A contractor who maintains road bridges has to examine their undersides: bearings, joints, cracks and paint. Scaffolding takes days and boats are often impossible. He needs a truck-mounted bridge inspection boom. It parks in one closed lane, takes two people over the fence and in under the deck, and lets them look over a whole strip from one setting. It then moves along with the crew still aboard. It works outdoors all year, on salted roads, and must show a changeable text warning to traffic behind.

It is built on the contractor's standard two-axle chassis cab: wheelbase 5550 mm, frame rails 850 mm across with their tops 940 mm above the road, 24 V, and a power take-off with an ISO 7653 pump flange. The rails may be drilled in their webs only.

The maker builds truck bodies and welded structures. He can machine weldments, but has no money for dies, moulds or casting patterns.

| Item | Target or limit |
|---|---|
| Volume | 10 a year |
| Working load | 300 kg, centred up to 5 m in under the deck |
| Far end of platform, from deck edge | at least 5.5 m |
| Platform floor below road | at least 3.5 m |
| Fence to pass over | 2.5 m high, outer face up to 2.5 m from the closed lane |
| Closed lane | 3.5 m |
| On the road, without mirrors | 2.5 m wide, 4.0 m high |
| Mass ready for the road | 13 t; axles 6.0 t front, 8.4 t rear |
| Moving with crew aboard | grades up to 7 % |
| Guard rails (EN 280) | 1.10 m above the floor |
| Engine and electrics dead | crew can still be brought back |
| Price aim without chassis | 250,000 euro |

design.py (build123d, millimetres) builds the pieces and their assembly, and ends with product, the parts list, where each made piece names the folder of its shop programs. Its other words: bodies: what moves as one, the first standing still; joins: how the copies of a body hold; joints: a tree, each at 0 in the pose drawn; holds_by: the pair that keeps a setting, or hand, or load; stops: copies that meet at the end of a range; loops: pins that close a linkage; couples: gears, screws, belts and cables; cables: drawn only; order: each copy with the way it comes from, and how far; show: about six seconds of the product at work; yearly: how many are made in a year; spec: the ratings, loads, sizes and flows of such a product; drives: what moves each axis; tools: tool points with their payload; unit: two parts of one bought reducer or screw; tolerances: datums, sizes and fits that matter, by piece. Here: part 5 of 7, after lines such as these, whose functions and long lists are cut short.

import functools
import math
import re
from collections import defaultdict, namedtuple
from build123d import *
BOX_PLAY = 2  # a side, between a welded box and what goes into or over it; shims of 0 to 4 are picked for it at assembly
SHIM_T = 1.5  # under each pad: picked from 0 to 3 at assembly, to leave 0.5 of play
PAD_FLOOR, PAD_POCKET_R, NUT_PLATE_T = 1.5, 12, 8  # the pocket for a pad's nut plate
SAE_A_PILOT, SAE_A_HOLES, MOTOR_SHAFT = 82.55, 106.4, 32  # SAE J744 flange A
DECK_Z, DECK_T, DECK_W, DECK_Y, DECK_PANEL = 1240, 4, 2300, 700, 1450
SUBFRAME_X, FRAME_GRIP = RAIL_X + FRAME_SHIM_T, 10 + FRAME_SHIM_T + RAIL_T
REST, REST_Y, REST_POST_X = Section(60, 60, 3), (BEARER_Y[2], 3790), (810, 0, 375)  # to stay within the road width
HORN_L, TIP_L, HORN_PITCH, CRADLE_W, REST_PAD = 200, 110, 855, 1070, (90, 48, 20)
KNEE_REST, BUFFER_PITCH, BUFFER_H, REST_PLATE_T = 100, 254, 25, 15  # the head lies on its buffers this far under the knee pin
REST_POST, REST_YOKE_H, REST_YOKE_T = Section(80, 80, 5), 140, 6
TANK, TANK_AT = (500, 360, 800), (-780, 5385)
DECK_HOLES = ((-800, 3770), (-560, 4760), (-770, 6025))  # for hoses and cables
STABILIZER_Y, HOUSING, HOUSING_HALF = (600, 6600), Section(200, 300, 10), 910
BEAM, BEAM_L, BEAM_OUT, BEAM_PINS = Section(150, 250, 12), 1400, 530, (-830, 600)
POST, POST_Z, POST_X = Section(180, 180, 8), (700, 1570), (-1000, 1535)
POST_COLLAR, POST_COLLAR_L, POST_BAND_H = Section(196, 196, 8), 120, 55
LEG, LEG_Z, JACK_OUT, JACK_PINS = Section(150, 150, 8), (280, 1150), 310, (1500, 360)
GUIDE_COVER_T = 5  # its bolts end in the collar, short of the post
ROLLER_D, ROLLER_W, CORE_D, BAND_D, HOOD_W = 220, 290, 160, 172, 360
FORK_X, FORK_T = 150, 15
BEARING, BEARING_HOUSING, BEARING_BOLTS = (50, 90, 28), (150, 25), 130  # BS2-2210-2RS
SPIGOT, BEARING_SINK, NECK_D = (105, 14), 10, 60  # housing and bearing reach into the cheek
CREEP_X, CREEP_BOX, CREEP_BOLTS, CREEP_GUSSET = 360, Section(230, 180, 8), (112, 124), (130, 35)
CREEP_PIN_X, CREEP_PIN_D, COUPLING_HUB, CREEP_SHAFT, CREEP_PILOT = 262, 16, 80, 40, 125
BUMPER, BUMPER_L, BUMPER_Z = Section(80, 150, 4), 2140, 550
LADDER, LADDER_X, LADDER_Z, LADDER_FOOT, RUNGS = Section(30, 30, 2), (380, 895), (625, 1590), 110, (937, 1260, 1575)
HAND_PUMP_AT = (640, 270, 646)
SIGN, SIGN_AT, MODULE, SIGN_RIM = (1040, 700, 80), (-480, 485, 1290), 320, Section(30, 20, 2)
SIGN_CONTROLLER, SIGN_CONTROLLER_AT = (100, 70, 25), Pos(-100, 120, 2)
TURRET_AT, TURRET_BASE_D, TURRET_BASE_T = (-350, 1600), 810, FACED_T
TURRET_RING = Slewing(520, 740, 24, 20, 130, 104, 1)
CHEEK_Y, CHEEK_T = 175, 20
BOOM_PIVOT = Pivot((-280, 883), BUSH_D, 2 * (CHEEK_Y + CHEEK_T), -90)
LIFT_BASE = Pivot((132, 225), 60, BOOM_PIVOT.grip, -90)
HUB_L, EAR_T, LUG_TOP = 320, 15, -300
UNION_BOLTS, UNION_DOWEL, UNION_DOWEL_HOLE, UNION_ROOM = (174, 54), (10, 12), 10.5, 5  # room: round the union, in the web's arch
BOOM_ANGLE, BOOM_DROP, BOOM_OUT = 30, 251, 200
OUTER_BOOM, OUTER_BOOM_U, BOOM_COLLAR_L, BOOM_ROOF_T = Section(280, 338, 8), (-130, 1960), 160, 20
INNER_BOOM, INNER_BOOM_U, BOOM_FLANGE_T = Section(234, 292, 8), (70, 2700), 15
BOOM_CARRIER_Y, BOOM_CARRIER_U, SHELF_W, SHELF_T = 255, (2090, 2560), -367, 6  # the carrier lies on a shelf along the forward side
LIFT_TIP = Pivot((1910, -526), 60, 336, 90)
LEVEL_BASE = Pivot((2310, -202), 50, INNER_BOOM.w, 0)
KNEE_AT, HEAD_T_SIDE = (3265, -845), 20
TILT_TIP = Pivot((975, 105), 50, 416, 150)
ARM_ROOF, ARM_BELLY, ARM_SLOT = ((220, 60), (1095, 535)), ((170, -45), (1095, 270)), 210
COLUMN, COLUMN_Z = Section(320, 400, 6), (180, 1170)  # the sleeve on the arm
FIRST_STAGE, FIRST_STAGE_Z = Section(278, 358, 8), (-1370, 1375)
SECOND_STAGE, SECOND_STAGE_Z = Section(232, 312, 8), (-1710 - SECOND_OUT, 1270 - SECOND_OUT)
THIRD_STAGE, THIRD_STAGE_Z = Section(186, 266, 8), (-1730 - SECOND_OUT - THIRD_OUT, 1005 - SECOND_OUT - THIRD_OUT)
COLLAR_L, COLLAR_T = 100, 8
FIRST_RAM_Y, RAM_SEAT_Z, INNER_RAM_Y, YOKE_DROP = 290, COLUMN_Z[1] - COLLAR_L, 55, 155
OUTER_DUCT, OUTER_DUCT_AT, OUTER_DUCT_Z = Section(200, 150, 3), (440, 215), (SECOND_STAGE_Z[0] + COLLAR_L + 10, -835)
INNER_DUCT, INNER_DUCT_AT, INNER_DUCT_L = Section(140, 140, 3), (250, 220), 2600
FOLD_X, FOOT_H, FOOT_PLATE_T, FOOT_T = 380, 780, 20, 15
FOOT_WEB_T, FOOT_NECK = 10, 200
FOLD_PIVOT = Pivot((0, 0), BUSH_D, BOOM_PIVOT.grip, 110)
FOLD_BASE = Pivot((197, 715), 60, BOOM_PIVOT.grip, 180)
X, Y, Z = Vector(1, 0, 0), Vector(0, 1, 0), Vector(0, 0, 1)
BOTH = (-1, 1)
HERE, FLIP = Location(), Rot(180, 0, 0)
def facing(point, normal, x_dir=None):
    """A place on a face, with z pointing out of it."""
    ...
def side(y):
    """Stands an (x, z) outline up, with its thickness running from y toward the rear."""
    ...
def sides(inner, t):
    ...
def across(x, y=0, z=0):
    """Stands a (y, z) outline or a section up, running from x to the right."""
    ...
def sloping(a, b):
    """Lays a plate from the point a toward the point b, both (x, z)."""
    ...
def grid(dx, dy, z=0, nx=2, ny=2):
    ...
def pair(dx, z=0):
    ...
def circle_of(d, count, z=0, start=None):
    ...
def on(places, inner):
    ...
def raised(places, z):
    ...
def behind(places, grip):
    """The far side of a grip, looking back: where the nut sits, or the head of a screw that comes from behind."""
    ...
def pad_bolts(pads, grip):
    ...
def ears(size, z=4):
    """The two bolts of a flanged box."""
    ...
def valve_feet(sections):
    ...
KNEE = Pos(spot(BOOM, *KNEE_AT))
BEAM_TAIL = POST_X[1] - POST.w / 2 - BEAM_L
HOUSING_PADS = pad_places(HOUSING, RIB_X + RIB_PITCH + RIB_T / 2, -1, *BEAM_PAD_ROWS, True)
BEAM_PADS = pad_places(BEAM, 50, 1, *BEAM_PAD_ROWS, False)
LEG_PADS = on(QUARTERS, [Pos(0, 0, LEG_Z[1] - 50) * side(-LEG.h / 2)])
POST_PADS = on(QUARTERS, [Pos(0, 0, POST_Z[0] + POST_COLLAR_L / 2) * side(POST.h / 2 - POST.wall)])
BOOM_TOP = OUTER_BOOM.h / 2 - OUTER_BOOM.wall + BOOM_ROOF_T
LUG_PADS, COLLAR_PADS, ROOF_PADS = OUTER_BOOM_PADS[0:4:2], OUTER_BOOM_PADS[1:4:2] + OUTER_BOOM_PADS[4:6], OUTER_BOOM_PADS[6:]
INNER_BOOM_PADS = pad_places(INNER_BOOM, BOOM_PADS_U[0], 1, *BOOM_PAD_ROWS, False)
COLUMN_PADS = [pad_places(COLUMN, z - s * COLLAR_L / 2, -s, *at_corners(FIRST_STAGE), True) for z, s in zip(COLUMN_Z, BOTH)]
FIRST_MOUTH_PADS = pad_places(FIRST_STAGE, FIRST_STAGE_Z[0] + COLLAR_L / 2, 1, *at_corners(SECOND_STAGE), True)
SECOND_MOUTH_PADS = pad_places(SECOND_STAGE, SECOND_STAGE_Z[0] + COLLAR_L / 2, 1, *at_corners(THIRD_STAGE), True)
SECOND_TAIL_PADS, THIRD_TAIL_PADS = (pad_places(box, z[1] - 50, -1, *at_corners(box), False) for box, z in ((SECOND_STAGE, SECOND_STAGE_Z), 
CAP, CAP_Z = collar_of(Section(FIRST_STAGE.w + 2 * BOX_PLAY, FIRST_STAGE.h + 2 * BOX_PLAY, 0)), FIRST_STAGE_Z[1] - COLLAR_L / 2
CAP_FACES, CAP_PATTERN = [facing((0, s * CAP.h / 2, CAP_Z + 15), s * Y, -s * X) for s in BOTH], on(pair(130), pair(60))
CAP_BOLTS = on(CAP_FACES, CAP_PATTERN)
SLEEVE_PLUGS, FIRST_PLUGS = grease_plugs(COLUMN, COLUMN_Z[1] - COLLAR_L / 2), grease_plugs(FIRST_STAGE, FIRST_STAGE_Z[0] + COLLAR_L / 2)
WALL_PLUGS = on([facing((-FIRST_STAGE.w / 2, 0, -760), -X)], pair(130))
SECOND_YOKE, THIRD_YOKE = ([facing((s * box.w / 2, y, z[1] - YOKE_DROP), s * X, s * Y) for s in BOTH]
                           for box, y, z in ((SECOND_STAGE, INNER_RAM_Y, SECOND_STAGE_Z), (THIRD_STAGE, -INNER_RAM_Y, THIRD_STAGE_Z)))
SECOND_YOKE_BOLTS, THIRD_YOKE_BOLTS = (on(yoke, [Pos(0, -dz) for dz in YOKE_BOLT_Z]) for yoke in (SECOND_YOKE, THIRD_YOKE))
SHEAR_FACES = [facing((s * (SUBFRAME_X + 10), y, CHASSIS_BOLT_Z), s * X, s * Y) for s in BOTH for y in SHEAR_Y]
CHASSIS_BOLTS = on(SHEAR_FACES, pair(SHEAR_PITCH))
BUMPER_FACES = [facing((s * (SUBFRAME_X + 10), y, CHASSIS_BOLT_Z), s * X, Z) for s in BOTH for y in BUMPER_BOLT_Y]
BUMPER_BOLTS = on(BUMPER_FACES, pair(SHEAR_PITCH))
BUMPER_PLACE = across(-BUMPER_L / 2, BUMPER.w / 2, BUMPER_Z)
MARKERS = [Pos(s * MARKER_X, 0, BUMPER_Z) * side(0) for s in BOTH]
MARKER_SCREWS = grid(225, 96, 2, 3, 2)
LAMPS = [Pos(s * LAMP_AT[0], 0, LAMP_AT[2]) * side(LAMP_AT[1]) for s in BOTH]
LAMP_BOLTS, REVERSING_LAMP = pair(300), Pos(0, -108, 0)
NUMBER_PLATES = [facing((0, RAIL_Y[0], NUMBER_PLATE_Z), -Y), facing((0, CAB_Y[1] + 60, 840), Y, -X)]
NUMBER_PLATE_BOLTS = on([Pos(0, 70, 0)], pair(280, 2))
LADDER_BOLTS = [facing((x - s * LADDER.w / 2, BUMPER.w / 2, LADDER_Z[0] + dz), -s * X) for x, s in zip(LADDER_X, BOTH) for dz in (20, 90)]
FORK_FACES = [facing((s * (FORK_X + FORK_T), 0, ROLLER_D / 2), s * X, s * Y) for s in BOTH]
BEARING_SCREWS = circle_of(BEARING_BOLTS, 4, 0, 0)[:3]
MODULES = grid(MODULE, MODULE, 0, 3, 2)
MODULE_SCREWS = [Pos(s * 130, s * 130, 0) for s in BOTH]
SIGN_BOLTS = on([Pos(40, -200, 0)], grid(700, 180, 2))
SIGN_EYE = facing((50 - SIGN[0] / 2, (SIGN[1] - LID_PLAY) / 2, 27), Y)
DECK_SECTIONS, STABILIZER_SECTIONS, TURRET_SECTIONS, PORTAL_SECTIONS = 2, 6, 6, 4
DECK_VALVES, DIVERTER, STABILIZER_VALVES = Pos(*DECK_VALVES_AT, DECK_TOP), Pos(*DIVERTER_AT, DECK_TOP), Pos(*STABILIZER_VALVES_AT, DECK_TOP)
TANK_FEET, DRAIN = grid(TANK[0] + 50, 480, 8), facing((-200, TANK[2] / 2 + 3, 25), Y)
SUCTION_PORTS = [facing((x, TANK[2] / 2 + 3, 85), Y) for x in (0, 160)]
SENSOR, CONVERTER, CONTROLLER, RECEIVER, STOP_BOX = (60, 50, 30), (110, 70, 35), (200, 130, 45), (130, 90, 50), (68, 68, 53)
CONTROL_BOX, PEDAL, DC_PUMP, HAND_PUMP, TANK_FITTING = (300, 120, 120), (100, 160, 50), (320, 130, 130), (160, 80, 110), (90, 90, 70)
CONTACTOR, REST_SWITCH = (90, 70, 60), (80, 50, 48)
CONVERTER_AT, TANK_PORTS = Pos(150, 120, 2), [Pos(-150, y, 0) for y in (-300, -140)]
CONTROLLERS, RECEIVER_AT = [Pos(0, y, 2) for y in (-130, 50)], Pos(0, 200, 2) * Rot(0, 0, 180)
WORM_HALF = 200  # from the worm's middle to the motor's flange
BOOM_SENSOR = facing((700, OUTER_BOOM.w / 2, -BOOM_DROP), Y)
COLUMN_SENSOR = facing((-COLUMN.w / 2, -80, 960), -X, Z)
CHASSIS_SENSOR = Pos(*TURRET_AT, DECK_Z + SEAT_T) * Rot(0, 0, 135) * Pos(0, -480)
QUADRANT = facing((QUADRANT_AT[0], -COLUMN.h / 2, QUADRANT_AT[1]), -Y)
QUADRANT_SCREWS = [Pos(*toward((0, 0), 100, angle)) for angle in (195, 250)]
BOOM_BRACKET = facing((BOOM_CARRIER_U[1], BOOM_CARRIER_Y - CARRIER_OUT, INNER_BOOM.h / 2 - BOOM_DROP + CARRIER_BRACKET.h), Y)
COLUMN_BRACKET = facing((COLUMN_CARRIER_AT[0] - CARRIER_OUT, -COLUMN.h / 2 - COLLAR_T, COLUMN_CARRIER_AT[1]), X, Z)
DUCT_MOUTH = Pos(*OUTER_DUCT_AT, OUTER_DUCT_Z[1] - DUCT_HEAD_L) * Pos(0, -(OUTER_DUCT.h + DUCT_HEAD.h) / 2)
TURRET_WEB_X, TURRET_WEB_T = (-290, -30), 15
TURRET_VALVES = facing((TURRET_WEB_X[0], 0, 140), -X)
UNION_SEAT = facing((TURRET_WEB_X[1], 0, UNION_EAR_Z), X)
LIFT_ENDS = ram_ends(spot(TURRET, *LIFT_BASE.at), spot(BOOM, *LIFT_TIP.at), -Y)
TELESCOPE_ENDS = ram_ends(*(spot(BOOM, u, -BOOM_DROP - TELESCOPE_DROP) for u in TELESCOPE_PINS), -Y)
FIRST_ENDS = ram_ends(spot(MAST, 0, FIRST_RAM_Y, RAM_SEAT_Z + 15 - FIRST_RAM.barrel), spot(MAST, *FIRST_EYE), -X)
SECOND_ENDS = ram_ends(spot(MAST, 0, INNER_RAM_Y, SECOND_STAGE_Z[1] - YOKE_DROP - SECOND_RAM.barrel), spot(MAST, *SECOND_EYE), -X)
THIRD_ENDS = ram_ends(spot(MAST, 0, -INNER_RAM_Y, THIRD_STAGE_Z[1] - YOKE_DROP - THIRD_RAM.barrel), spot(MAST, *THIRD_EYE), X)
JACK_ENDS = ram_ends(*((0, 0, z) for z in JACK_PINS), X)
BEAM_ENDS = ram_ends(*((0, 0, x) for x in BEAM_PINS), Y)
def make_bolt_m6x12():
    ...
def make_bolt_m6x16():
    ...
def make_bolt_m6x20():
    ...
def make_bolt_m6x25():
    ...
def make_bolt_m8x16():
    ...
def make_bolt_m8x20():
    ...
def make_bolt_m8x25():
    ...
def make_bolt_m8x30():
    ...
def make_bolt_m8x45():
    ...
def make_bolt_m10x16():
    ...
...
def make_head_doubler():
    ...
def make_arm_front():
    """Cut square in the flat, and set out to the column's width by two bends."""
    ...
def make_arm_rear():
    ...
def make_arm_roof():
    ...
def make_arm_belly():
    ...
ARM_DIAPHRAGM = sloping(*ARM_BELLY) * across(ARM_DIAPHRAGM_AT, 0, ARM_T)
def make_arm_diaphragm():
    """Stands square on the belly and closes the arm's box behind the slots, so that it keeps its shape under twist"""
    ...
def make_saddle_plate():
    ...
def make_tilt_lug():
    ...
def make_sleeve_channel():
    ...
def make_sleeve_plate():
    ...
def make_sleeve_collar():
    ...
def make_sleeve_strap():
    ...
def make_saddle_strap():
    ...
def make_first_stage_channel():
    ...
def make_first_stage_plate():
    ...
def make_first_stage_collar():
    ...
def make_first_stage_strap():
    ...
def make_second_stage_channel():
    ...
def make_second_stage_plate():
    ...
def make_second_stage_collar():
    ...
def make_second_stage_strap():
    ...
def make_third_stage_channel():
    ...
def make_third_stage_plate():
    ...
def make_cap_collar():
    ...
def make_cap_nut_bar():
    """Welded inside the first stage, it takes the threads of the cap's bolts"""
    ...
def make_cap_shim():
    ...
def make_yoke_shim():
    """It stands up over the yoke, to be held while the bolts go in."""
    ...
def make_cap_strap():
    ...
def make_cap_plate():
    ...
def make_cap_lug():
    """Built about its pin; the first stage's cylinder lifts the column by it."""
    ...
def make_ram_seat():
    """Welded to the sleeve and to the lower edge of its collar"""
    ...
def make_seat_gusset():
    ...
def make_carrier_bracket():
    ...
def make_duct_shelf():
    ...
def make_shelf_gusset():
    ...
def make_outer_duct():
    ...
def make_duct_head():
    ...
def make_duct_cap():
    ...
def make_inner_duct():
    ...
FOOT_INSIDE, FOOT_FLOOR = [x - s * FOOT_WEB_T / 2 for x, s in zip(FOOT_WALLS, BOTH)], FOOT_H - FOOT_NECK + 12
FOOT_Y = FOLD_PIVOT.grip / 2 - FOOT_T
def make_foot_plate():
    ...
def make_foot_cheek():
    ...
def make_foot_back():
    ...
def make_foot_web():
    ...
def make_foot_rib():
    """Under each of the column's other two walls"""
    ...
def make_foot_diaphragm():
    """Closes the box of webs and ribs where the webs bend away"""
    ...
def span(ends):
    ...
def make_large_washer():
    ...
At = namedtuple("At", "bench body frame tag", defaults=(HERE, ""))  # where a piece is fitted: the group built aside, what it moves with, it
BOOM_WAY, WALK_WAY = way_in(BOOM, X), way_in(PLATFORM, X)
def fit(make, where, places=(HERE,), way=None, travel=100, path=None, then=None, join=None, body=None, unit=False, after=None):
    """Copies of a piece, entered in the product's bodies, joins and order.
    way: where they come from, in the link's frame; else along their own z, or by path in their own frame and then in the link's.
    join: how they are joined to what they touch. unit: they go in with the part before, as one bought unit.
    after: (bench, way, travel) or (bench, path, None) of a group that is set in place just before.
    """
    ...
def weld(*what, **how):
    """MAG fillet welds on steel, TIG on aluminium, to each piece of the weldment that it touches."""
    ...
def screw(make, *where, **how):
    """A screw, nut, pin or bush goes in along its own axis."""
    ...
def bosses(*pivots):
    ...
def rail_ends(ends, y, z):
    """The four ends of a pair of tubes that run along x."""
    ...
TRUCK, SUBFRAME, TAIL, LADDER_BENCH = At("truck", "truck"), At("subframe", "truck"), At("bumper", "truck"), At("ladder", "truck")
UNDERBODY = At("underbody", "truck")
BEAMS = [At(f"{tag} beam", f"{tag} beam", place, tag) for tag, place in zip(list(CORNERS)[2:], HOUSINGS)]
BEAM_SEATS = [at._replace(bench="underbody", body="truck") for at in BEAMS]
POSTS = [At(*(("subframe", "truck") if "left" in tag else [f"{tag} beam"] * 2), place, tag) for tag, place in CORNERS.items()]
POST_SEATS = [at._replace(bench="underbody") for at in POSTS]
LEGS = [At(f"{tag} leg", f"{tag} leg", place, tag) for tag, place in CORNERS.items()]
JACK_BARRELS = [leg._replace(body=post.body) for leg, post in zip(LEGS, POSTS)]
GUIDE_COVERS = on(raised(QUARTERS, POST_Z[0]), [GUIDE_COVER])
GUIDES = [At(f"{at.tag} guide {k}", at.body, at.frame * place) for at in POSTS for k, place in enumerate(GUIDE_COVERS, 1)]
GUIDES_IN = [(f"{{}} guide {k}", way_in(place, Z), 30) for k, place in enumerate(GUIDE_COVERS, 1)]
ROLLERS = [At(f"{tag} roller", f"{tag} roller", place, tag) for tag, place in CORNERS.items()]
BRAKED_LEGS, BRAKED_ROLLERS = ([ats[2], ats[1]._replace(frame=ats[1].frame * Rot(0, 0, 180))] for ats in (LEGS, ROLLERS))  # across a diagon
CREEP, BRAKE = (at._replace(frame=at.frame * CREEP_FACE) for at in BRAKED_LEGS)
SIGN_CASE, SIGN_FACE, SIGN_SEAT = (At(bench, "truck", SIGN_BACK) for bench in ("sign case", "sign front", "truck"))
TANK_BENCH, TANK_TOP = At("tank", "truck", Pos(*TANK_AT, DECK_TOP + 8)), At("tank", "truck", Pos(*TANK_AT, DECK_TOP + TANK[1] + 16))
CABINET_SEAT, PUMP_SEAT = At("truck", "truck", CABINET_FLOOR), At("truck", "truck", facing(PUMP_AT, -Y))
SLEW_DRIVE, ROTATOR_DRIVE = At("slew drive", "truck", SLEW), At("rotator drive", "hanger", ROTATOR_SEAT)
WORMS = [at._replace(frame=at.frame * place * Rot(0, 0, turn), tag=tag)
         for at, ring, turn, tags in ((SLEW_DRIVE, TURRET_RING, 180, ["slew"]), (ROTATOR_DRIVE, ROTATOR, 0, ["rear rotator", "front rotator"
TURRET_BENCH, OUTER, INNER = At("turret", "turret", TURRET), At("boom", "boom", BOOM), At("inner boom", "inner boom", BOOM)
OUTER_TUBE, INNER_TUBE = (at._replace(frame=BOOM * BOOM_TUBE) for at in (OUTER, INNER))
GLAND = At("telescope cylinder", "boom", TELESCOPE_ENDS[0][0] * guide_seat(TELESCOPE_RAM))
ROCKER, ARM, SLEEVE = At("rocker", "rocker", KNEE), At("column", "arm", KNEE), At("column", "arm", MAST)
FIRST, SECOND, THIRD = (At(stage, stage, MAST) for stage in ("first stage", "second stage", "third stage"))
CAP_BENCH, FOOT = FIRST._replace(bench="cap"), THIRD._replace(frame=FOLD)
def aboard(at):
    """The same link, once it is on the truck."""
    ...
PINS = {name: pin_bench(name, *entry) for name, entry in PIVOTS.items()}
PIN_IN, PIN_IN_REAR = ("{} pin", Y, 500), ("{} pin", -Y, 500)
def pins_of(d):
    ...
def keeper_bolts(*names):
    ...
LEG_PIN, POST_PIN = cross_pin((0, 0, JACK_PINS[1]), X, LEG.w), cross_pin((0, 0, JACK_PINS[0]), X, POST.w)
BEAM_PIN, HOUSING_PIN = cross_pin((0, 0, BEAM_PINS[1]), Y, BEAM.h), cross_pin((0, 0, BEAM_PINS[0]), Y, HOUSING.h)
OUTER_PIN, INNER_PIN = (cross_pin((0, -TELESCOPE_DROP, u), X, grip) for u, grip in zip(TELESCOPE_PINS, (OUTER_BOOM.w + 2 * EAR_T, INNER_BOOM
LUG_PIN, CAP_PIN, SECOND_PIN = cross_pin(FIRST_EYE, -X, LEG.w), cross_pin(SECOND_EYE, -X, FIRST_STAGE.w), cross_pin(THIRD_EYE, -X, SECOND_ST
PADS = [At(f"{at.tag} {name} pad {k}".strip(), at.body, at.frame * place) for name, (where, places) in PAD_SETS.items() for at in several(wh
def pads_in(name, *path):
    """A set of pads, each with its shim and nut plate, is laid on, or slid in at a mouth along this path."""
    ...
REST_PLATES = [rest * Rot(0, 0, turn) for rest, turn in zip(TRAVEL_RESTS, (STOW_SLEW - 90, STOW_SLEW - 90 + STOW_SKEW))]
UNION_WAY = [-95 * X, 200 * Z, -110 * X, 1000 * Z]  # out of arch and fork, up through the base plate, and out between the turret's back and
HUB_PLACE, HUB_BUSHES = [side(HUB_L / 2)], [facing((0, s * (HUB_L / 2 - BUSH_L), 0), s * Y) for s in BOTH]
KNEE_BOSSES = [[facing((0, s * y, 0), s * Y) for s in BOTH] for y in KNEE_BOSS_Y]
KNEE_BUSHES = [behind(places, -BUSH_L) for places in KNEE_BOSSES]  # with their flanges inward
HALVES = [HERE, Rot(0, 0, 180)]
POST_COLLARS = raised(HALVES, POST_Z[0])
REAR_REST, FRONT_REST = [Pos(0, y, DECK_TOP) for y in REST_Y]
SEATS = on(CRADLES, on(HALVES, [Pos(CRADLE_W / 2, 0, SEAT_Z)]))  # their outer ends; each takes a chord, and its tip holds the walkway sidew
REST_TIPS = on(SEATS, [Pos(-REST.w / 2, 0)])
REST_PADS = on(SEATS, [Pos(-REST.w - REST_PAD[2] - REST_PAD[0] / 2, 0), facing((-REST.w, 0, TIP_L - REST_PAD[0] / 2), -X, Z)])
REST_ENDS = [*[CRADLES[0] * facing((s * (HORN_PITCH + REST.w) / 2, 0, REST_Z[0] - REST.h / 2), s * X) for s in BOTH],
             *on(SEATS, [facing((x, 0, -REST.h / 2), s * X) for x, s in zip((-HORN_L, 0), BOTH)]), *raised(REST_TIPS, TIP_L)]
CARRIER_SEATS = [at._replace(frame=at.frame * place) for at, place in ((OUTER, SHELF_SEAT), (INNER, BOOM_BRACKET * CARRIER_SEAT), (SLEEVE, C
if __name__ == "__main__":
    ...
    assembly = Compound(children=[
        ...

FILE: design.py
        *weld(make_rear_rest_bar, SUBFRAME, [CRADLES[0] * across(-(HORN_PITCH + REST.w) / 2, 0, REST_Z[0] - REST.h / 2)], Z),  # Rear rest bar
        *weld(make_rest_horn, SUBFRAME, on(CRADLES[:1], pair(HORN_PITCH, REST_Z[0]))),  # Rest horn
        *weld(make_front_rest_post, SUBFRAME, [FRONT_REST * Pos(x, 0) for x in REST_POST_X[1:]]),  # Front rest post
        *weld(make_rest_brace, SUBFRAME, [FRONT_REST * Pos(REST_POST_X[2] + REST.w / 2, 0, HORN_L) * side(5)], Z),  # Rest brace
        *weld(make_front_rest_bar, SUBFRAME, [CRADLES[1] * across(-CRADLE_W / 2, 0, REST_Z[1] - REST.h / 2)], Z),  # Front rest bar
        *weld(make_rest_horn, SUBFRAME, on(SEATS, [across(-HORN_L, 0, -REST.h / 2)]), Z),  # Rest horn
        *weld(make_rest_tip, SUBFRAME, REST_TIPS),  # Rest tip
        *weld(make_rest_cap, SUBFRAME, REST_ENDS),  # Rest cap
        *weld(make_boom_rest_post, SUBFRAME, raised(REST_PLATES[:1], -BOOM_REST_L)),  # Boom rest post
        *weld(make_portal_rest_post, SUBFRAME, raised(REST_PLATES[1:], -PORTAL_REST_L)),  # Portal rest post
        *weld(make_rest_plate, SUBFRAME, REST_PLATES),  # Rest plate
        *weld(make_rest_yoke, SUBFRAME, on(REST_PLATES, on(HALVES, [side(-REST_POST.h / 2)]))),  # Rest yoke
        *weld(make_beam, BEAMS, [Pos(0, 0, BEAM_TAIL)]),  # Beam
        *weld(make_post, POSTS, [Pos(0, 0, POST_Z[0])]),  # Post
        *weld(make_post_cap, POSTS, [Pos(0, 0, POST_Z[1])]),  # Post cap
        *weld(make_post_band, POSTS[2:], [Pos(0, 0, POST_Z[1] + 10 - POST_BAND_H / 2) * side(-POST.h / 2)]),  # Post band
        *weld(make_post_doubler, POSTS[2:], on([Pos(0, 0, DECK_Z - HOUSING.h / 2)], sides(POST.h / 2, 6)), Z),  # Post doubler
        *weld(make_post_collar, POSTS, POST_COLLARS, path=[-200 * Y]),  # Post collar
        *weld(make_grab_handle, POSTS[0], [Pos(-50, -POST.h / 2, 970)], -Y),  # Grab handle
        *weld(make_guide_cover, GUIDES),  # Guide cover
        *weld(make_guide_peg, GUIDES, [Pos(0, 0, -PEG_IN)]),  # Guide peg

        *fit(make_pad_shim, PADS),  # Pad shim
        *fit(make_wear_pad, PADS, [Pos(0, 0, SHIM_T)]),  # Wear pad
        *fit(make_pad_nut_plate, PADS, [Pos(0, 0, SHIM_T + PAD_FLOOR)]),  # Pad nut plate

        *fit(make_beam_rod, BEAMS, BEAM_ENDS[1], -Z, 700),  # Beam rod
        *fit(make_beam_barrel, BEAMS, BEAM_ENDS[0], body="truck", unit=True),  # Beam barrel
        *screw(make_beam_pin, BEAMS, BEAM_PIN[0]),  # Beam pin
        *screw(make_pin_washer_35, BEAMS, BEAM_PIN[1]),  # Pin washer 35
        *screw(make_circlip_35, BEAMS, BEAM_PIN[2], join="snap"),  # Circlip 35
        *screw(make_large_washer, BEAMS, on([Pos(0, 0, BEAM_TAIL)], pad_bolts(BEAM_PADS, BEAM.wall)), path=[5 * Z, 300 * Y]),  # Large washer
        *screw(make_bolt_m8x25, BEAMS, on([Pos(0, 0, BEAM_TAIL)], pad_bolts(BEAM_PADS, BEAM.wall + 3)), path=[32 * Z, 300 * Y], after=pads_in("beam")),  # Bolt M8x25, thread lock
        *screw(make_rest_buffer, UNDERBODY, on(REST_PLATES, pair(BUFFER_PITCH, REST_PLATE_T)), after=("subframe", Z, 100)),  # Rest buffer
        *fit(make_rest_switch, UNDERBODY, raised(REST_PLATES[:1], REST_PLATE_T)),  # Rest switch
        *screw(make_bolt_m6x16, UNDERBODY, on(raised(REST_PLATES[:1], REST_PLATE_T), ears(REST_SWITCH))),  # Bolt M6x16, nylon patch
        *fit(make_rest_pad, UNDERBODY, REST_PADS, join="glue"),  # Rest pad
        *fit(make_grommet, UNDERBODY, [Pos(x, y, DECK_Z) for x, y in DECK_HOLES]),  # Grommet
        *screw(make_housing_pin, BEAM_SEATS, HOUSING_PIN[0], after=("{} beam", X, 2200)),  # Housing pin
        *screw(make_pin_washer_35, BEAM_SEATS, HOUSING_PIN[1]),  # Pin washer 35
        *screw(make_circlip_35, BEAM_SEATS, HOUSING_PIN[2], join="snap"),  # Circlip 35
        *screw(make_bolt_m8x20, BEAM_SEATS, pad_bolts(HOUSING_PADS, HOUSING.wall), after=pads_in("housing", -500 * Y, -100 * Z)),  # Bolt M8x20, thread lock
        *fit(make_roller_core, ROLLERS[::3], [across(0, 0, ROLLER_D / 2)]),  # Roller core
        *fit(make_driven_core, BRAKED_ROLLERS, [across(0, 0, ROLLER_D / 2)]),  # Driven core
        *fit(make_tyre_band, ROLLERS, [across(0, 0, ROLLER_D / 2)], travel=400, join="press"),  # Tyre band
        *fit(make_roller_tyre, ROLLERS, [across(0, 0, ROLLER_D / 2)], unit=True),  # Roller tyre
        *fit(make_bearing_inner_ring, ROLLERS, raised(FORK_FACES[:1], -BEARING_SINK), join="press"),  # Bearing inner ring
        *fit(make_bearing_outer_ring, ROLLERS, raised(FORK_FACES[:1], -BEARING_SINK), body="{} leg", unit=True),  # Bearing outer ring
        *fit(make_bearing_inner_ring, ROLLERS, raised(FORK_FACES[1:], -BEARING_SINK), join="press"),  # Bearing inner ring
        *fit(make_bearing_outer_ring, ROLLERS, raised(FORK_FACES[1:], -BEARING_SINK), body="{} leg", unit=True),  # Bearing outer ring
        *weld(make_roller_hood, LEGS, [across(0)]),  # Roller hood
        *weld(make_leg, LEGS, [Pos(0, 0, LEG_Z[0])]),  # Leg
        *weld(make_leg_peg, LEGS, LEG_PADS),  # Leg peg
        *weld(make_roller_cheek, LEGS, raised(FORK_FACES, -FORK_T), -Z),  # Roller cheek
        *weld(make_creep_web, BRAKED_LEGS, on([Pos(0, 0, ROLLER_D / 2)], sides(CREEP_BOX.w / 2 - CREEP_BOX.wall, CREEP_BOX.wall)), -X),  # Creep web
        *weld(make_creep_flange, [CREEP, BRAKE], [Pos(0, 0, -CREEP_BOX.wall)]),  # Creep flange
        *fit(make_bearing_housing, LEGS, FORK_FACES, path=[150 * Z], then=-300 * Z, after=("{} roller", -Z, 300)),  # Bearing housing
        *screw(make_bolt_m10x40, LEGS, on(FORK_FACES, raised(BEARING_SCREWS, BEARING_HOUSING[1]))),  # Bolt M10x40, thread lock
        *fit(make_creep_coupling, [CREEP, BRAKE], [Rot(0, 0, 90)], travel=200, body="{} roller"),  # Creep coupling
        *fit(make_drive_spring_pin, BRAKED_LEGS, [Pos(-CREEP_PIN_X, 0, (ROLLER_D - COUPLING_HUB) / 2)], body="{} roller", join="press"),  # Drive spring pin
        *fit(make_creep_motor_case, CREEP),  # Creep motor case
        *fit(make_creep_motor_shaft, CREEP, [Rot(0, 0, 90)], body="{} roller", unit=True),  # Creep motor shaft
        *fit(make_roller_brake_case, BRAKE),  # Roller brake case
        *fit(make_roller_brake_shaft, BRAKE, [Rot(0, 0, 90)], body="{} roller", unit=True),  # Roller brake shaft
        *screw(make_bolt_m12x40, [CREEP, BRAKE], grid(*CREEP_BOLTS, 14)),  # Bolt M12x40, thread lock
        *screw(make_lock_nut_m12, [CREEP, BRAKE], behind(grid(*CREEP_BOLTS)[::2], CREEP_BOX.wall), path=[20 * Z], then=-300 * Y),  # Lock nut M12
        *screw(make_lock_nut_m12, [CREEP, BRAKE], behind(grid(*CREEP_BOLTS)[1::2], CREEP_BOX.wall), path=[20 * Z], then=300 * Y),  # Lock nut M12
        *fit(make_jack_rod, LEGS, JACK_ENDS[1], Z),  # Jack rod
        *fit(make_jack_barrel, JACK_BARRELS, JACK_ENDS[0], unit=True),  # Jack barrel
        *screw(make_leg_pin, LEGS, LEG_PIN[0]),  # Leg pin
        *screw(make_pin_washer_35, LEGS, LEG_PIN[1]),  # Pin washer 35
        *screw(make_circlip_35, LEGS, LEG_PIN[2], join="snap"),  # Circlip 35
        *screw(make_leg_shim, LEGS, LEG_PADS),  # Leg shim
        *screw(make_leg_pad, LEGS, raised(LEG_PADS, SHIM_T)),  # Leg pad
        *screw(make_post_pin, POST_SEATS, POST_PIN[0], after=("{} leg", -Z, 1700)),  # Post pin
        *screw(make_pin_washer_35, POST_SEATS, POST_PIN[1]),  # Pin washer 35
        *screw(make_circlip_35, POST_SEATS, POST_PIN[2], join="snap"),  # Circlip 35
        *fit(make_leg_shim, POST_SEATS, POST_PADS, path=[-150 * Y, -100 * Z]),  # Leg shim
        *fit(make_leg_pad, POST_SEATS, raised(POST_PADS, SHIM_T), path=[-150 * Y, -100 * Z]),  # Leg pad
        *screw(make_bolt_m6x12, POST_SEATS, on(GUIDE_COVERS, pair(60, GUIDE_COVER_T)), after=GUIDES_IN),  # Bolt M6x12, nylon patch
        *fit(make_frame_shim, TRUCK, behind(SHEAR_FACES, 10), -Z, 300, after=("underbody", Z, 3000)),  # Frame shim
        *screw(make_bolt_m16x45, TRUCK, CHASSIS_BOLTS),  # Bolt M16x45, thread lock
        *screw(make_lock_nut_m16, TRUCK, behind(CHASSIS_BOLTS, FRAME_GRIP), path=[90 * Z], then=-650 * Z),  # Lock nut M16

        *weld(make_bumper, TAIL, [BUMPER_PLACE]),  # Bumper
        *weld(make_bumper_cap, TAIL, [facing((s * BUMPER_L / 2, BUMPER.w / 2, BUMPER_Z), s * X) for s in BOTH]),  # Bumper cap
        *weld(make_bumper_bracket, TAIL, [across(-SUBFRAME_X - 10), across(SUBFRAME_X)], Y),  # Bumper bracket
        *weld(make_lamp_panel, TAIL, raised(LAMPS, -4), Z),  # Lamp panel
        *weld(make_pump_shelf, TAIL, [Pos(*HAND_PUMP_AT) * Pos(0, 0, -8)]),  # Pump shelf
        *weld(make_ladder_lug, TAIL, LADDER_LUGS, Z),  # Ladder lug
        *fit(make_tail_lamp, TAIL, LAMPS, Z),  # Tail lamp
        *fit(make_reversing_lamp, TAIL, on(LAMPS, [REVERSING_LAMP])),  # Reversing lamp
        *screw(make_bolt_m6x12, TAIL, on(on(LAMPS, [HERE, REVERSING_LAMP]), behind(LAMP_BOLTS, 4))),  # Bolt M6x12, nylon patch
        *fit(make_marker_plate, TAIL, MARKERS),  # Marker plate
        *screw(make_pan_screw_m4x8, TAIL, on(MARKERS, MARKER_SCREWS)),  # Pan screw M4x8, nylon patch
        *fit(make_hand_pump, TAIL, [Pos(*HAND_PUMP_AT)]),  # Hand pump
        *fit(make_hand_pump_lever, TAIL, [Pos(*HAND_PUMP_AT) * PUMP_LEVER], join="press", unit=True),  # Hand pump lever
        *fit(make_hand_pump_grip, TAIL, [Pos(*HAND_PUMP_AT) * PUMP_LEVER], join="press", unit=True),  # Hand pump grip
        *screw(make_bolt_m6x12, TAIL, on([Pos(*HAND_PUMP_AT)], ears(HAND_PUMP))),  # Bolt M6x12, nylon patch
        *fit(make_frame_shim, TRUCK, behind(BUMPER_FACES, 10), -Z, 500, after=("bumper", -Y, 600)),  # Frame shim
        *screw(make_bolt_m16x45, TRUCK, BUMPER_BOLTS, path=[55 * Z], then=600 * Z - 150 * Y),  # Bolt M16x45, thread lock
        *screw(make_lock_nut_m16, TRUCK, behind(BUMPER_BOLTS, FRAME_GRIP), path=[90 * Z], then=-650 * Z),  # Lock nut M16
        *fit(make_number_plate, TRUCK, NUMBER_PLATES),  # Number plate
        *screw(make_bolt_m6x12, TRUCK, on(NUMBER_PLATES, NUMBER_PLATE_BOLTS)),  # Bolt M6x12, nylon patch
        *weld(make_ladder_stile, LADDER_BENCH, raised(STILES[:1], LADDER_FOOT)),  # Ladder stile
        *weld(make_ladder_rung, LADDER_BENCH, [across(LADDER_X[0] + LADDER.w / 2, BUMPER.w / 2, z) for z in RUNGS]),  # Ladder rung
        *weld(make_ladder_stile, LADDER_BENCH, raised(STILES[1:], LADDER_FOOT), X),  # Ladder stile
        *weld(make_ladder_cap, LADDER_BENCH, raised(STILES, span(LADDER_Z))),  # Ladder cap
        *weld(make_ladder_foot, LADDER_BENCH, STILES, -Z),  # Ladder foot
        *screw(make_bolt_m10x40, TRUCK, LADDER_BOLTS, after=("ladder", -Y, 300)),  # Bolt M10x40, thread lock

        *fit(make_sign_case, SIGN_CASE),  # Sign case
        *screw(make_cable_gland, SIGN_CASE, behind([Pos(*SIGN_INLET)], 0)),  # Cable gland
        *screw(make_gland_nut, SIGN_CASE, [Pos(*SIGN_INLET, 2)]),  # Gland nut
        *screw(make_eye_bolt, SIGN_CASE, [SIGN_EYE]),  # Eye bolt
        *screw(make_lock_nut_m16, SIGN_CASE, behind([SIGN_EYE], 2)),  # Lock nut M16
        *fit(make_sign_controller, SIGN_CASE, [SIGN_CONTROLLER_AT]),  # Sign controller
        *fit(make_converter, SIGN_CASE, [CONVERTER_AT]),  # Converter
        *screw(make_bolt_m6x16, SIGN_CASE, raised(SIGN_UNIT_BOLTS, 4)),  # Bolt M6x16, nylon patch
        *screw(make_lock_nut_m6, SIGN_CASE, behind(SIGN_UNIT_BOLTS, 2)),  # Lock nut M6
        *screw(make_bolt_m10x16, SIGN_SEAT, SIGN_BOLTS, after=("sign case", Z, 2000)),  # Bolt M10x16, thread lock
        *weld(make_sign_front, SIGN_FACE, [SIGN_FRONT]),  # Sign front
        *weld(make_sign_rim, SIGN_FACE, [across(-SIGN[0] / 2, s * (SIGN[1] - SIGN_RIM.w) / 2, SIGN[2] + 2 + SIGN_RIM.h / 2) for s in BOTH], Z),  # Sign rim
        *weld(make_sign_stile, SIGN_FACE, [facing((s * (SIGN[0] - SIGN_RIM.w) / 2, SIGN_RIM.w - SIGN[1] / 2, SIGN[2] + 2 + SIGN_RIM.h / 2), Y) for s in BOTH], Z),  # Sign stile
        *weld(make_sign_rim_cap, SIGN_FACE, rail_ends((-SIGN[0] / 2, SIGN[0] / 2), (SIGN[1] - SIGN_RIM.w) / 2, SIGN[2] + 2 + SIGN_RIM.h / 2)),  # Sign rim cap
        *fit(make_led_module, SIGN_FACE, raised(MODULES, SIGN[2] + 2)),  # Led module
        *screw(make_pan_screw_m4x8, SIGN_FACE, on(raised(MODULES, SIGN[2] + 2), behind(MODULE_SCREWS, 2))),  # Pan screw M4x8, nylon patch
        *screw(make_tapping_screw, SIGN_SEAT, SIGN_SCREWS, after=("sign front", -Y, 60)),  # Tapping screw
        *weld(make_tank_shell, TANK_BENCH, [side(0)]),  # Tank shell
        *weld(make_tank_end, TANK_BENCH, sides(TANK[2] / 2, 3)[:1], Z),  # Tank end
        *weld(make_tank_drain_end, TANK_BENCH, sides(TANK[2] / 2, 3)[1:], Z),  # Tank drain end
        *weld(make_drain_boss, TANK_BENCH, [DRAIN]),  # Drain boss
        *weld(make_suction_flange, TANK_BENCH, SUCTION_PORTS),  # Suction flange
        *weld(make_tank_top, TANK_BENCH, [Pos(0, 0, TANK[1])]),  # Tank top
        *weld(make_tank_foot, TANK_BENCH, grid(0, 480, -8, 1, 2), -Z),  # Tank foot
        *fit(make_return_filter, TANK_TOP, TANK_PORTS[:1]),  # Return filter
        *fit(make_filler, TANK_TOP, TANK_PORTS[1:]),  # Filler
        *screw(make_suction_pipe, TANK_BENCH, raised(SUCTION_PORTS, 10)),  # Suction pipe
        *screw(make_bolt_m6x12, TANK_BENCH, on(raised(SUCTION_PORTS, 10), ears(TANK_FITTING))),  # Bolt M6x12, nylon patch
        *screw(make_drain_plug, TANK_BENCH, raised([DRAIN], 20)),  # Drain plug
        *screw(make_bolt_m6x12, TANK_TOP, on(TANK_PORTS, ears(TANK_FITTING))),  # Bolt M6x12, nylon patch
        *fit(make_deck_valve_bank, TRUCK, [DECK_VALVES], after=("tank", Z, 1600)),  # Deck valve bank
        *fit(make_diverter_valve, TRUCK, [DIVERTER]),  # Diverter valve
        *fit(make_stabilizer_valve_bank, TRUCK, [STABILIZER_VALVES]),  # Stabilizer valve bank
        *screw(make_bolt_m10x25, TRUCK, DECK_BOLTS),  # Bolt M10x25, thread lock
        *screw(make_lock_nut_m10, TRUCK, behind(DECK_BOLTS, 8 + DECK_T), path=[200 * Z], then=-1000 * X),  # Lock nut M10
        *fit(make_emergency_pump, TRUCK, [DC_PUMP_PLACE]),  # Emergency pump
        *fit(make_contactor, TRUCK, [CONTACTOR_PLACE]),  # Contactor
        *screw(make_bolt_m6x20, TRUCK, RESCUE_BOLTS),  # Bolt M6x20, nylon patch
        *screw(make_lock_nut_m6, TRUCK, behind(RESCUE_BOLTS, 4 + DECK_T)),  # Lock nut M6
        *fit(make_cabinet, CABINET_SEAT),  # Cabinet
        *screw(make_cable_gland, CABINET_SEAT, raised(CABINET_INLETS, 2)),  # Cable gland
        *screw(make_gland_nut, CABINET_SEAT, behind(CABINET_INLETS, 0)),  # Gland nut
        *fit(make_mounting_plate, CABINET_SEAT, [Pos(0, 0, 2)], travel=500),  # Mounting plate
        *fit(make_bolt_m6x25, CABINET_SEAT, raised(CABINET_FEET, 10), travel=500),  # Bolt M6x25, nylon patch
        *screw(make_lock_nut_m6, CABINET_SEAT, behind(CABINET_FEET, 2 + DECK_T)),  # Lock nut M6
        *fit(make_controller, CABINET_SEAT, raised(CONTROLLERS, 10)),  # Controller
        *fit(make_receiver, CABINET_SEAT, raised([RECEIVER_AT], 10)),  # Receiver
        *screw(make_bolt_m6x12, CABINET_SEAT, raised(CABINET_UNIT_BOLTS, 10)),  # Bolt M6x12, nylon patch
        *fit(make_cabinet_lid, CABINET_SEAT._replace(bench="cabinet lid"), [CABINET_LID]),  # Cabinet lid

        *weld(make_turret_base, TURRET_BENCH, [Pos(0, 0, -TURRET_BASE_T)]),  # Turret base
        *weld(make_turret_back, TURRET_BENCH, [across(TURRET_WEB_X[0])], Z),  # Turret back
        *weld(make_turret_web, TURRET_BENCH, [across(TURRET_WEB_X[1])], Z),  # Turret web
        *weld(make_turret_cheek, TURRET_BENCH, sides(CHEEK_Y, CHEEK_T), Z),  # Turret cheek
        *weld(make_main_boss, TURRET_BENCH, bosses(BOOM_PIVOT), path=[-300 * Z]),  # Main boss
        *weld(make_turret_boss, TURRET_BENCH, bosses(LIFT_BASE), path=[-400 * Z]),  # Turret boss
        *fit(make_slew_housing, SLEW_DRIVE),  # Slew housing
        *fit(make_slew_ring, SLEW_DRIVE, body="turret", unit=True),  # Slew ring
        *fit(make_slew_worm, WORMS[0], body="{} worm", unit=True),  # Slew worm
        *fit(make_rotator_housing, ROTATOR_DRIVE),  # Rotator housing
        *fit(make_rotator_ring, ROTATOR_DRIVE, body="platform", unit=True),  # Rotator ring
        *fit(make_rotator_worm, WORMS[1:], body="{} worm", unit=True),  # Rotator worm
        *fit(make_motor_case, WORMS[:2], [Pos(0, 0, WORM_HALF)]),  # Motor case
        *fit(make_motor_shaft, WORMS[:2], [Pos(0, 0, WORM_HALF)], body="{} worm", unit=True),  # Motor shaft
        *fit(make_motor_case, WORMS[2], [Pos(0, 0, WORM_HALF)]),  # Motor case
        *fit(make_motor_shaft, WORMS[2], [Pos(0, 0, WORM_HALF)], body="{} worm", unit=True),  # Motor shaft
        *screw(make_cap_screw_m12x30, WORMS, pair(SAE_A_HOLES, WORM_HALF + 14)),  # Cap screw M12x30, thread lock
        *fit(make_encoder, WORMS[:2], behind([HERE], WORM_HALF)),  # Encoder
        *fit(make_encoder_hub, WORMS[:2], behind([HERE], WORM_HALF), body="{} worm", unit=True),  # Encoder hub
        *fit(make_encoder, WORMS[2], behind([HERE], WORM_HALF)),  # Encoder
        *fit(make_encoder_hub, WORMS[2], behind([HERE], WORM_HALF), body="{} worm", unit=True),  # Encoder hub
        *screw(make_bolt_m6x12, WORMS, on(behind([HERE], WORM_HALF), ears(SENSOR))),  # Bolt M6x12, nylon patch
        *fit(make_inclinometer, TRUCK, [CHASSIS_SENSOR]),  # Inclinometer
        *screw(make_bolt_m6x12, TRUCK, on([CHASSIS_SENSOR], ears(SENSOR))),  # Bolt M6x12, nylon patch
        *screw(make_cap_screw_m20x120, aboard(SLEW_DRIVE), circle_of(TURRET_RING.inner, TURRET_RING.bolts, TURRET_RING.height - 30), after=("slew drive", Z, 1600)),  # Cap screw M20x120, thread lock
        *screw(make_cap_screw_m20x60, aboard(TURRET_BENCH), circle_of(TURRET_RING.outer, TURRET_RING.bolts), after=("turret", Z, 1600)),  # Cap screw M20x60, thread lock
        *fit(make_rotary_union_housing, aboard(TURRET_BENCH), path=UNION_WAY),  # Rotary union housing
        *fit(make_rotary_union_stem, aboard(TURRET_BENCH), body="truck", unit=True),  # Rotary union stem
        *screw(make_cap_screw_m12x30, aboard(TURRET_BENCH), on([UNION_SEAT], grid(*UNION_BOLTS, TURRET_WEB_T))),  # Cap screw M12x30, thread lock
        *fit(make_turret_valve_bank, aboard(TURRET_BENCH), [TURRET_VALVES]),  # Turret valve bank
        *screw(make_bolt_m10x20, aboard(TURRET_BENCH), on([TURRET_VALVES], valve_feet(TURRET_SECTIONS))),  # Bolt M10x20, thread lock

        *weld(make_main_pin, [PINS["boom"], PINS["fold"]]),  # Main pin
        *weld(make_base_pin, [PINS["lift base"], PINS["fold base"]]),  # Base pin
        *weld(make_lift_pin, PINS["lift"]),  # Lift pin
        *weld(make_level_pin, PINS["level base"]),  # Level pin
        *weld(make_rocker_pin, [PINS["level"], PINS["tilt base"]]),  # Rocker pin
        *weld(make_tilt_pin, PINS["tilt"]),  # Tilt pin
        *weld(make_hanger_pin, PINS["hanger"]),  # Hanger pin
        *weld(make_keeper_50, pins_of(50)),  # Keeper 50
        *weld(make_keeper_60, pins_of(60)),  # Keeper 60
        *weld(make_keeper_70, pins_of(70)),  # Keeper 70

        *weld(make_inner_boom_front, INNER_TUBE),  # Inner boom front
        *weld(make_inner_boom_floor, INNER_TUBE, [HERE], -Y),  # Inner boom floor
        *weld(make_inner_boom_rear, INNER_TUBE, [HERE], -X),  # Inner boom rear
        *weld(make_inner_boom_roof, INNER_TUBE, [HERE], Y),  # Inner boom roof
        *weld(make_level_boss, INNER, bosses(LEVEL_BASE), path=[-200 * Z]),  # Level boss
        *weld(make_head_belly, INNER, [side(0)], -Z),  # Head belly
        *weld(make_head_web, INNER, [side(0)], X),  # Head web
        *weld(make_head_side, INNER, sides(INNER_BOOM.w / 2, HEAD_T_SIDE), X),  # Head side
        *weld(make_head_roof, INNER, [side(0)], X),  # Head roof
        *weld(make_head_doubler, INNER, sides(INNER_BOOM.w / 2 + HEAD_T_SIDE, 6), X),  # Head doubler

        *weld(make_carrier_bracket, INNER, [BOOM_BRACKET], Z),  # Carrier bracket
        *weld(make_knee_boss, INNER._replace(frame=KNEE), KNEE_BOSSES[0]),  # Knee boss
        *fit(make_bush, INNER._replace(frame=KNEE), KNEE_BUSHES[0], path=[60 * Z], then=300 * X, join="press"),  # Bush
        *fit(make_telescope_rod, At("telescope cylinder", "inner boom"), TELESCOPE_ENDS[1]),  # Telescope rod
        *fit(make_telescope_barrel, At("telescope cylinder", "boom"), TELESCOPE_ENDS[0], unit=True),  # Telescope barrel
        *fit(make_telescope_guide, GLAND, path=[-300 * Y]),  # Telescope guide
        *screw(make_large_washer, GLAND, raised(GUIDE_BOLTS, 15)),  # Large washer
        *screw(make_bolt_m8x30, GLAND, raised(GUIDE_BOLTS, 18)),  # Bolt M8x30, thread lock
        *screw(make_inner_boom_pin, INNER_TUBE, INNER_PIN[0], after=("telescope cylinder", -BOOM_WAY, 2000)),  # Inner boom pin
        *screw(make_pin_washer_35, INNER_TUBE, INNER_PIN[1]),  # Pin washer 35
        *screw(make_circlip_35, INNER_TUBE, INNER_PIN[2], join="snap"),  # Circlip 35
        *screw(make_bolt_m8x20, INNER_TUBE, pad_bolts(INNER_BOOM_PADS[:4], INNER_BOOM.wall), path=[45 * Z, 600 * Y], after=pads_in("boom tail")),  # Bolt M8x20, thread lock
        *screw(make_bolt_m8x25, INNER_TUBE, pad_bolts(INNER_BOOM_PADS[4:], BOOM_FLANGE_T), path=[32 * Z, 600 * Y]),  # Bolt M8x25, thread lock
        *weld(make_outer_boom_front, OUTER_TUBE),  # Outer boom front
        *weld(make_outer_boom_rear, OUTER_TUBE, [HERE], -X),  # Outer boom rear
        *weld(make_outer_boom_roof, OUTER_TUBE, [HERE], Y),  # Outer boom roof
        *weld(make_boom_collar, OUTER_TUBE, [HERE], X),  # Boom collar
        *weld(make_boom_collar_rear, OUTER_TUBE, [HERE], -X),  # Boom collar rear
        *weld(make_collar_rib, OUTER_TUBE, [facing((s * (OUTER_BOOM.w / 2 + COLLAR_T), 0, u - 5 * s), s * Z, s * X) for s in BOTH for u in (1810, 1955)], path=[100 * X]),  # Collar rib
        *weld(make_lift_lug, OUTER, sides(LIFT_TIP.grip / 2 - CHEEK_T, CHEEK_T), -Z),  # Lift lug
        *weld(make_boom_lip, OUTER, [Pos(OUTER_BOOM_U[1], 0, -BOOM_DROP - OUTER_BOOM.h / 2 - COLLAR_T)], X),  # Boom lip
        *weld(make_lift_boss, OUTER, bosses(LIFT_TIP), path=[-200 * Z]),  # Lift boss
        *weld(make_boom_ear, OUTER, sides(OUTER_BOOM.w / 2, EAR_T), Z),  # Boom ear
        *weld(make_main_hub, OUTER, HUB_PLACE),  # Main hub
        *weld(make_carrier_shelf, OUTER, [Pos(0, 0, SHELF_W - SHELF_T)], Y),  # Carrier shelf
        *weld(make_hose_tray, OUTER_TUBE, [Pos(0, BOOM_TOP)], Y),  # Hose tray
        *weld(make_hose_hoop, OUTER_TUBE, [Pos(0, BOOM_TOP + 150, 1865) * HALVES[1]], Y),  # Hose hoop
        *fit(make_bush, OUTER, HUB_BUSHES, join="press"),  # Bush
        *screw(make_outer_boom_pin, OUTER_TUBE, OUTER_PIN[0], after=("inner boom", BOOM_WAY, 2600)),  # Outer boom pin
        *screw(make_pin_washer_35, OUTER_TUBE, OUTER_PIN[1]),  # Pin washer 35
        *screw(make_circlip_35, OUTER_TUBE, OUTER_PIN[2], join="snap"),  # Circlip 35
        *screw(make_bolt_m8x25, OUTER_TUBE, pad_bolts(COLLAR_PADS, OUTER_BOOM.wall + COLLAR_T), after=pads_in("boom mouth", -400 * Y, -300 * Z)),  # Bolt M8x25, thread lock
        *screw(make_bolt_m8x30, OUTER_TUBE, pad_bolts(ROOF_PADS, BOOM_ROOF_T)),  # Bolt M8x30, thread lock
        *screw(make_bolt_m8x45, OUTER_TUBE, pad_bolts(LUG_PADS, OUTER_BOOM.wall + COLLAR_T + CHEEK_T)),  # Bolt M8x45, thread lock
        *fit(make_inclinometer, OUTER, [BOOM_SENSOR]),  # Inclinometer
        *screw(make_bolt_m6x12, OUTER, on([BOOM_SENSOR], ears(SENSOR))),  # Bolt M6x12, nylon patch
        *fit(make_lift_barrel, At("truck", "lift barrel"), LIFT_ENDS[0]),  # Lift barrel
        *fit(make_lift_rod, At("truck", "lift rod"), LIFT_ENDS[1], unit=True),  # Lift rod
        *screw(make_bolt_m10x20, keeper_bolts("lift base"), after=PIN_IN_REAR),  # Bolt M10x20, thread lock
        *screw(make_bolt_m10x20, keeper_bolts("boom"), after=[("boom", Z, 2500), PIN_IN_REAR]),  # Bolt M10x20, thread lock
        *screw(make_bolt_m10x20, keeper_bolts("lift"), after=PIN_IN),  # Bolt M10x20, thread lock

        *weld(make_third_stage_channel, THIRD),  # Third stage channel
        *weld(make_third_stage_plate, THIRD, [HERE], -X),  # Third stage plate
        *weld(make_foot_plate, THIRD, [Pos(0, 0, THIRD_STAGE_Z[0] - FOOT_PLATE_T)], -Z),  # Foot plate
        *weld(make_inner_duct, THIRD, [Pos(*INNER_DUCT_AT, THIRD_STAGE_Z[0])]),  # Inner duct
        *weld(make_foot_back, FOOT, [side(0)], -Z),  # Foot back
        *weld(make_foot_rib, FOOT, sides((THIRD_STAGE.h - THIRD_STAGE.wall - FOOT_WEB_T) / 2, FOOT_WEB_T), X),  # Foot rib
        *weld(make_foot_diaphragm, FOOT, [Pos(0, 0, FOOT_FLOOR)], X),  # Foot diaphragm
        *weld(make_foot_web, FOOT, [side(0)], X),  # Foot web
        *weld(make_foot_cheek, FOOT, sides(FOOT_Y, FOOT_T), -Z),  # Foot cheek
        *weld(make_main_boss, FOOT, bosses(FOLD_PIVOT), path=[-200 * Z]),  # Main boss
        *weld(make_foot_boss, FOOT, bosses(FOLD_BASE), path=[-200 * Z]),  # Foot boss
        *fit(make_third_stage_barrel, At("third stage", "third stage"), THIRD_ENDS[0], Z, 2300),  # Third stage barrel
        *fit(make_third_stage_rod, At("third stage", "second stage"), THIRD_ENDS[1], unit=True),  # Third stage rod
        *fit(make_yoke_shim, THIRD, raised(THIRD_YOKE, -THIRD_STAGE.wall - BOX_PLAY), Z, 300),  # Yoke shim
        *screw(make_bolt_m16x40, THIRD, THIRD_YOKE_BOLTS),  # Bolt M16x40, thread lock
        *screw(make_bolt_m8x20, THIRD, pad_bolts(THIRD_TAIL_PADS, THIRD_STAGE.wall), path=[26 * Z, 120 * Y], after=pads_in("third tail")),  # Bolt M8x20, thread lock
        *weld(make_second_stage_channel, SECOND),  # Second stage channel
        *weld(make_second_stage_plate, SECOND, [HERE], -X),  # Second stage plate
        *weld(make_second_stage_collar, SECOND, [Pos(0, 0, SECOND_STAGE_Z[0])], X),  # Second stage collar
        *weld(make_second_stage_strap, SECOND, [Pos(0, 0, SECOND_STAGE_Z[0])], -X),  # Second stage strap
        *weld(make_duct_shelf, SECOND, [Pos(0, 0, OUTER_DUCT_Z[0] - 10)], X),  # Duct shelf
        *weld(make_shelf_gusset, SECOND, [Pos(SECOND_STAGE.w / 2, 0, OUTER_DUCT_Z[0]) * side(OUTER_DUCT_AT[1] - OUTER_DUCT.h / 2)], Z),  # Shelf gusset
        *weld(make_outer_duct, SECOND, [Pos(*OUTER_DUCT_AT, OUTER_DUCT_Z[0])]),  # Outer duct
        *weld(make_duct_head, SECOND, [DUCT_MOUTH]),  # Duct head
        *weld(make_duct_cap, SECOND, [Pos(*OUTER_DUCT_AT, OUTER_DUCT_Z[1])]),  # Duct cap
        *fit(make_second_stage_barrel, At("second stage", "second stage"), SECOND_ENDS[0], Z, 2300),  # Second stage barrel
        *fit(make_second_stage_rod, At("second stage", "first stage"), SECOND_ENDS[1], unit=True),  # Second stage rod
        *fit(make_yoke_shim, SECOND, raised(SECOND_YOKE, -SECOND_STAGE.wall - BOX_PLAY), Z, 300),  # Yoke shim
        *screw(make_bolt_m16x40, SECOND, SECOND_YOKE_BOLTS),  # Bolt M16x40, thread lock
        *screw(make_bolt_m8x20, SECOND, pad_bolts(SECOND_TAIL_PADS, SECOND_STAGE.wall), path=[26 * Z, 120 * Y], after=pads_in("second tail")),  # Bolt M8x20, thread lock
        *screw(make_second_stage_pin, SECOND, SECOND_PIN[0], after=("third stage", -Z, 2600)),  # Second stage pin
        *screw(make_pin_washer_35, SECOND, SECOND_PIN[1]),  # Pin washer 35
        *screw(make_circlip_35, SECOND, SECOND_PIN[2], join="snap"),  # Circlip 35
        *screw(make_bolt_m8x25, SECOND, pad_bolts(SECOND_MOUTH_PADS, SECOND_STAGE.wall + COLLAR_T), after=pads_in("second mouth", -250 * Y, -60 * Z)),  # Bolt M8x25, thread lock
        *weld(make_first_stage_channel, FIRST),  # First stage channel
        *weld(make_cap_nut_bar, FIRST, behind(CAP_FACES, (CAP.h - FIRST_STAGE.h) / 2 + FIRST_STAGE.wall), Z),  # Cap nut bar
        *weld(make_first_stage_plate, FIRST, [HERE], -X),  # First stage plate
        *weld(make_first_stage_collar, FIRST, [Pos(0, 0, FIRST_STAGE_Z[0])], X),  # First stage collar
        *weld(make_first_stage_strap, FIRST, [Pos(0, 0, FIRST_STAGE_Z[0])], -X),  # First stage strap
        *screw(make_bolt_m6x12, FIRST, raised(FIRST_PLUGS, COLLAR_T)),  # Bolt M6x12, nylon patch
        *screw(make_pan_screw_m4x8, FIRST, WALL_PLUGS),  # Pan screw M4x8, nylon patch
        *screw(make_bolt_m8x25, FIRST, pad_bolts(FIRST_MOUTH_PADS, FIRST_STAGE.wall + COLLAR_T), after=[("second stage", -Z, 2900), *pads_in("first mouth", -400 * Y, -100 * Z)]),  # Bolt M8x25, thread lock
        *weld(make_cap_collar, CAP_BENCH),  # Cap collar
        *weld(make_cap_strap, CAP_BENCH, [HERE], -X),  # Cap strap
        *weld(make_cap_plate, CAP_BENCH, [Pos(0, 0, FIRST_STAGE_Z[1])]),  # Cap plate
        *weld(make_cap_lug, CAP_BENCH, [across(x, FIRST_RAM_Y, CAP_Z) for x in (-LEG.w / 2, LEG.w / 2 - 20)], Y),  # Cap lug
        *weld(make_sleeve_channel, SLEEVE),  # Sleeve channel
        *weld(make_sleeve_plate, SLEEVE, [HERE], -X),  # Sleeve plate
        *weld(make_sleeve_collar, SLEEVE, [Pos(0, 0, COLUMN_Z[1] - COLLAR_L)], X),  # Sleeve collar
        *weld(make_sleeve_strap, SLEEVE, [Pos(0, 0, COLUMN_Z[1] - COLLAR_L)], -X),  # Sleeve strap
        *weld(make_saddle_strap, SLEEVE, [Pos(0, 0, COLUMN_Z[0]) * HALVES[1]], X),  # Saddle strap
        *weld(make_ram_seat, SLEEVE, [Pos(0, FIRST_RAM_Y, RAM_SEAT_Z - 15)], Y),  # Ram seat
        *weld(make_seat_gusset, SLEEVE, [across(x, COLUMN.h / 2, RAM_SEAT_Z - 15) for x in (-105, 95)], Y),  # Seat gusset
        *weld(make_arm_roof, ARM, [sloping(*ARM_ROOF)], -X),  # Arm roof
        *weld(make_arm_belly, ARM, [sloping(*ARM_BELLY)], -X),  # Arm belly
        *weld(make_arm_diaphragm, ARM, [ARM_DIAPHRAGM], Y),  # Arm diaphragm
        *weld(make_tilt_lug, ARM, sides(75, 15), -Z),  # Tilt lug
        *weld(make_saddle_plate, ARM, sides(COLUMN.h / 2, COLLAR_T)[:1], -Y),  # Saddle plate
        *weld(make_saddle_plate, ARM, sides(COLUMN.h / 2, COLLAR_T)[1:], Y),  # Saddle plate
        *weld(make_carrier_bracket, SLEEVE, [COLUMN_BRACKET]),  # Carrier bracket
        *weld(make_tilt_boss, ARM, bosses(TILT_TIP), path=[-300 * Z]),  # Tilt boss
        *weld(make_arm_front, ARM, [HERE], Y),  # Arm front
        *weld(make_arm_rear, ARM, [HERE], -Y),  # Arm rear
        *weld(make_knee_boss, ARM, KNEE_BOSSES[1]),  # Knee boss
        *fit(make_bush, ARM, KNEE_BUSHES[1], path=[60 * Z], then=-300 * X, join="press"),  # Bush
        *screw(make_bolt_m8x16, SLEEVE, pad_bolts(COLUMN_PADS[0][:2], COLUMN.wall), path=[18 * Z, 40 * (Y + Z)], after=[("first stage", -Z, 1500), *pads_in("lower sleeve", -400 * Y, -100 * Z), *pads_in("upper sleeve", -180 * Y, -300 * Z)]),  # Bolt M8x16, thread lock
        *screw(make_bolt_m8x25, SLEEVE, pad_bolts(COLUMN_PADS[0][2:] + COLUMN_PADS[1], COLUMN.wall + COLLAR_T)),  # Bolt M8x25, thread lock
        *screw(make_bolt_m6x12, SLEEVE, raised(SLEEVE_PLUGS, COLLAR_T)),  # Bolt M6x12, nylon patch
        *fit(make_cap_shim, SLEEVE, raised(CAP_FACES, -COLLAR_T - BOX_PLAY), path=[-95 * Y, 100 * Z], body="first stage", after=("cap", Z, 200)),  # Cap shim
        *screw(make_bolt_m12x40, SLEEVE, CAP_BOLTS, body="first stage"),  # Bolt M12x40, thread lock
        *screw(make_cap_pin, SLEEVE, CAP_PIN[0], body="first stage"),  # Cap pin
        *screw(make_pin_washer_35, SLEEVE, CAP_PIN[1], body="first stage"),  # Pin washer 35
        *screw(make_circlip_35, SLEEVE, CAP_PIN[2], body="first stage", join="snap"),  # Circlip 35
        *fit(make_first_stage_barrel, At("column", "arm"), FIRST_ENDS[0], Y, 200),  # First stage barrel
        *fit(make_first_stage_rod, At("column", "first stage"), FIRST_ENDS[1], unit=True),  # First stage rod
        *screw(make_cap_screw_m12x30, SLEEVE, on([Pos(0, FIRST_RAM_Y, RAM_SEAT_Z)], behind(GUIDE_BOLTS, 15))),  # Cap screw M12x30, thread lock
        *screw(make_leg_pin, SLEEVE, LUG_PIN[0], body="first stage"),  # Leg pin
        *screw(make_pin_washer_35, SLEEVE, LUG_PIN[1], body="first stage"),  # Pin washer 35
        *screw(make_circlip_35, SLEEVE, LUG_PIN[2], body="first stage", join="snap"),  # Circlip 35
        *fit(make_inclinometer, SLEEVE, [COLUMN_SENSOR]),  # Inclinometer
        *screw(make_bolt_m6x12, SLEEVE, on([COLUMN_SENSOR], ears(SENSOR))),  # Bolt M6x12, nylon patch
        *screw(make_angle_indicator, SLEEVE, [QUADRANT]),  # Angle indicator
        *screw(make_pan_screw_m4x8, SLEEVE, on([QUADRANT], raised(QUADRANT_SCREWS, 2))),  # Pan screw M4x8, nylon patch
        *fit(make_carrier_end, CARRIER_SEATS[::3], path=[150 * Y]),  # Carrier end
        *fit(make_boom_energy_chain, CARRIER_SEATS[1]),  # Boom energy chain
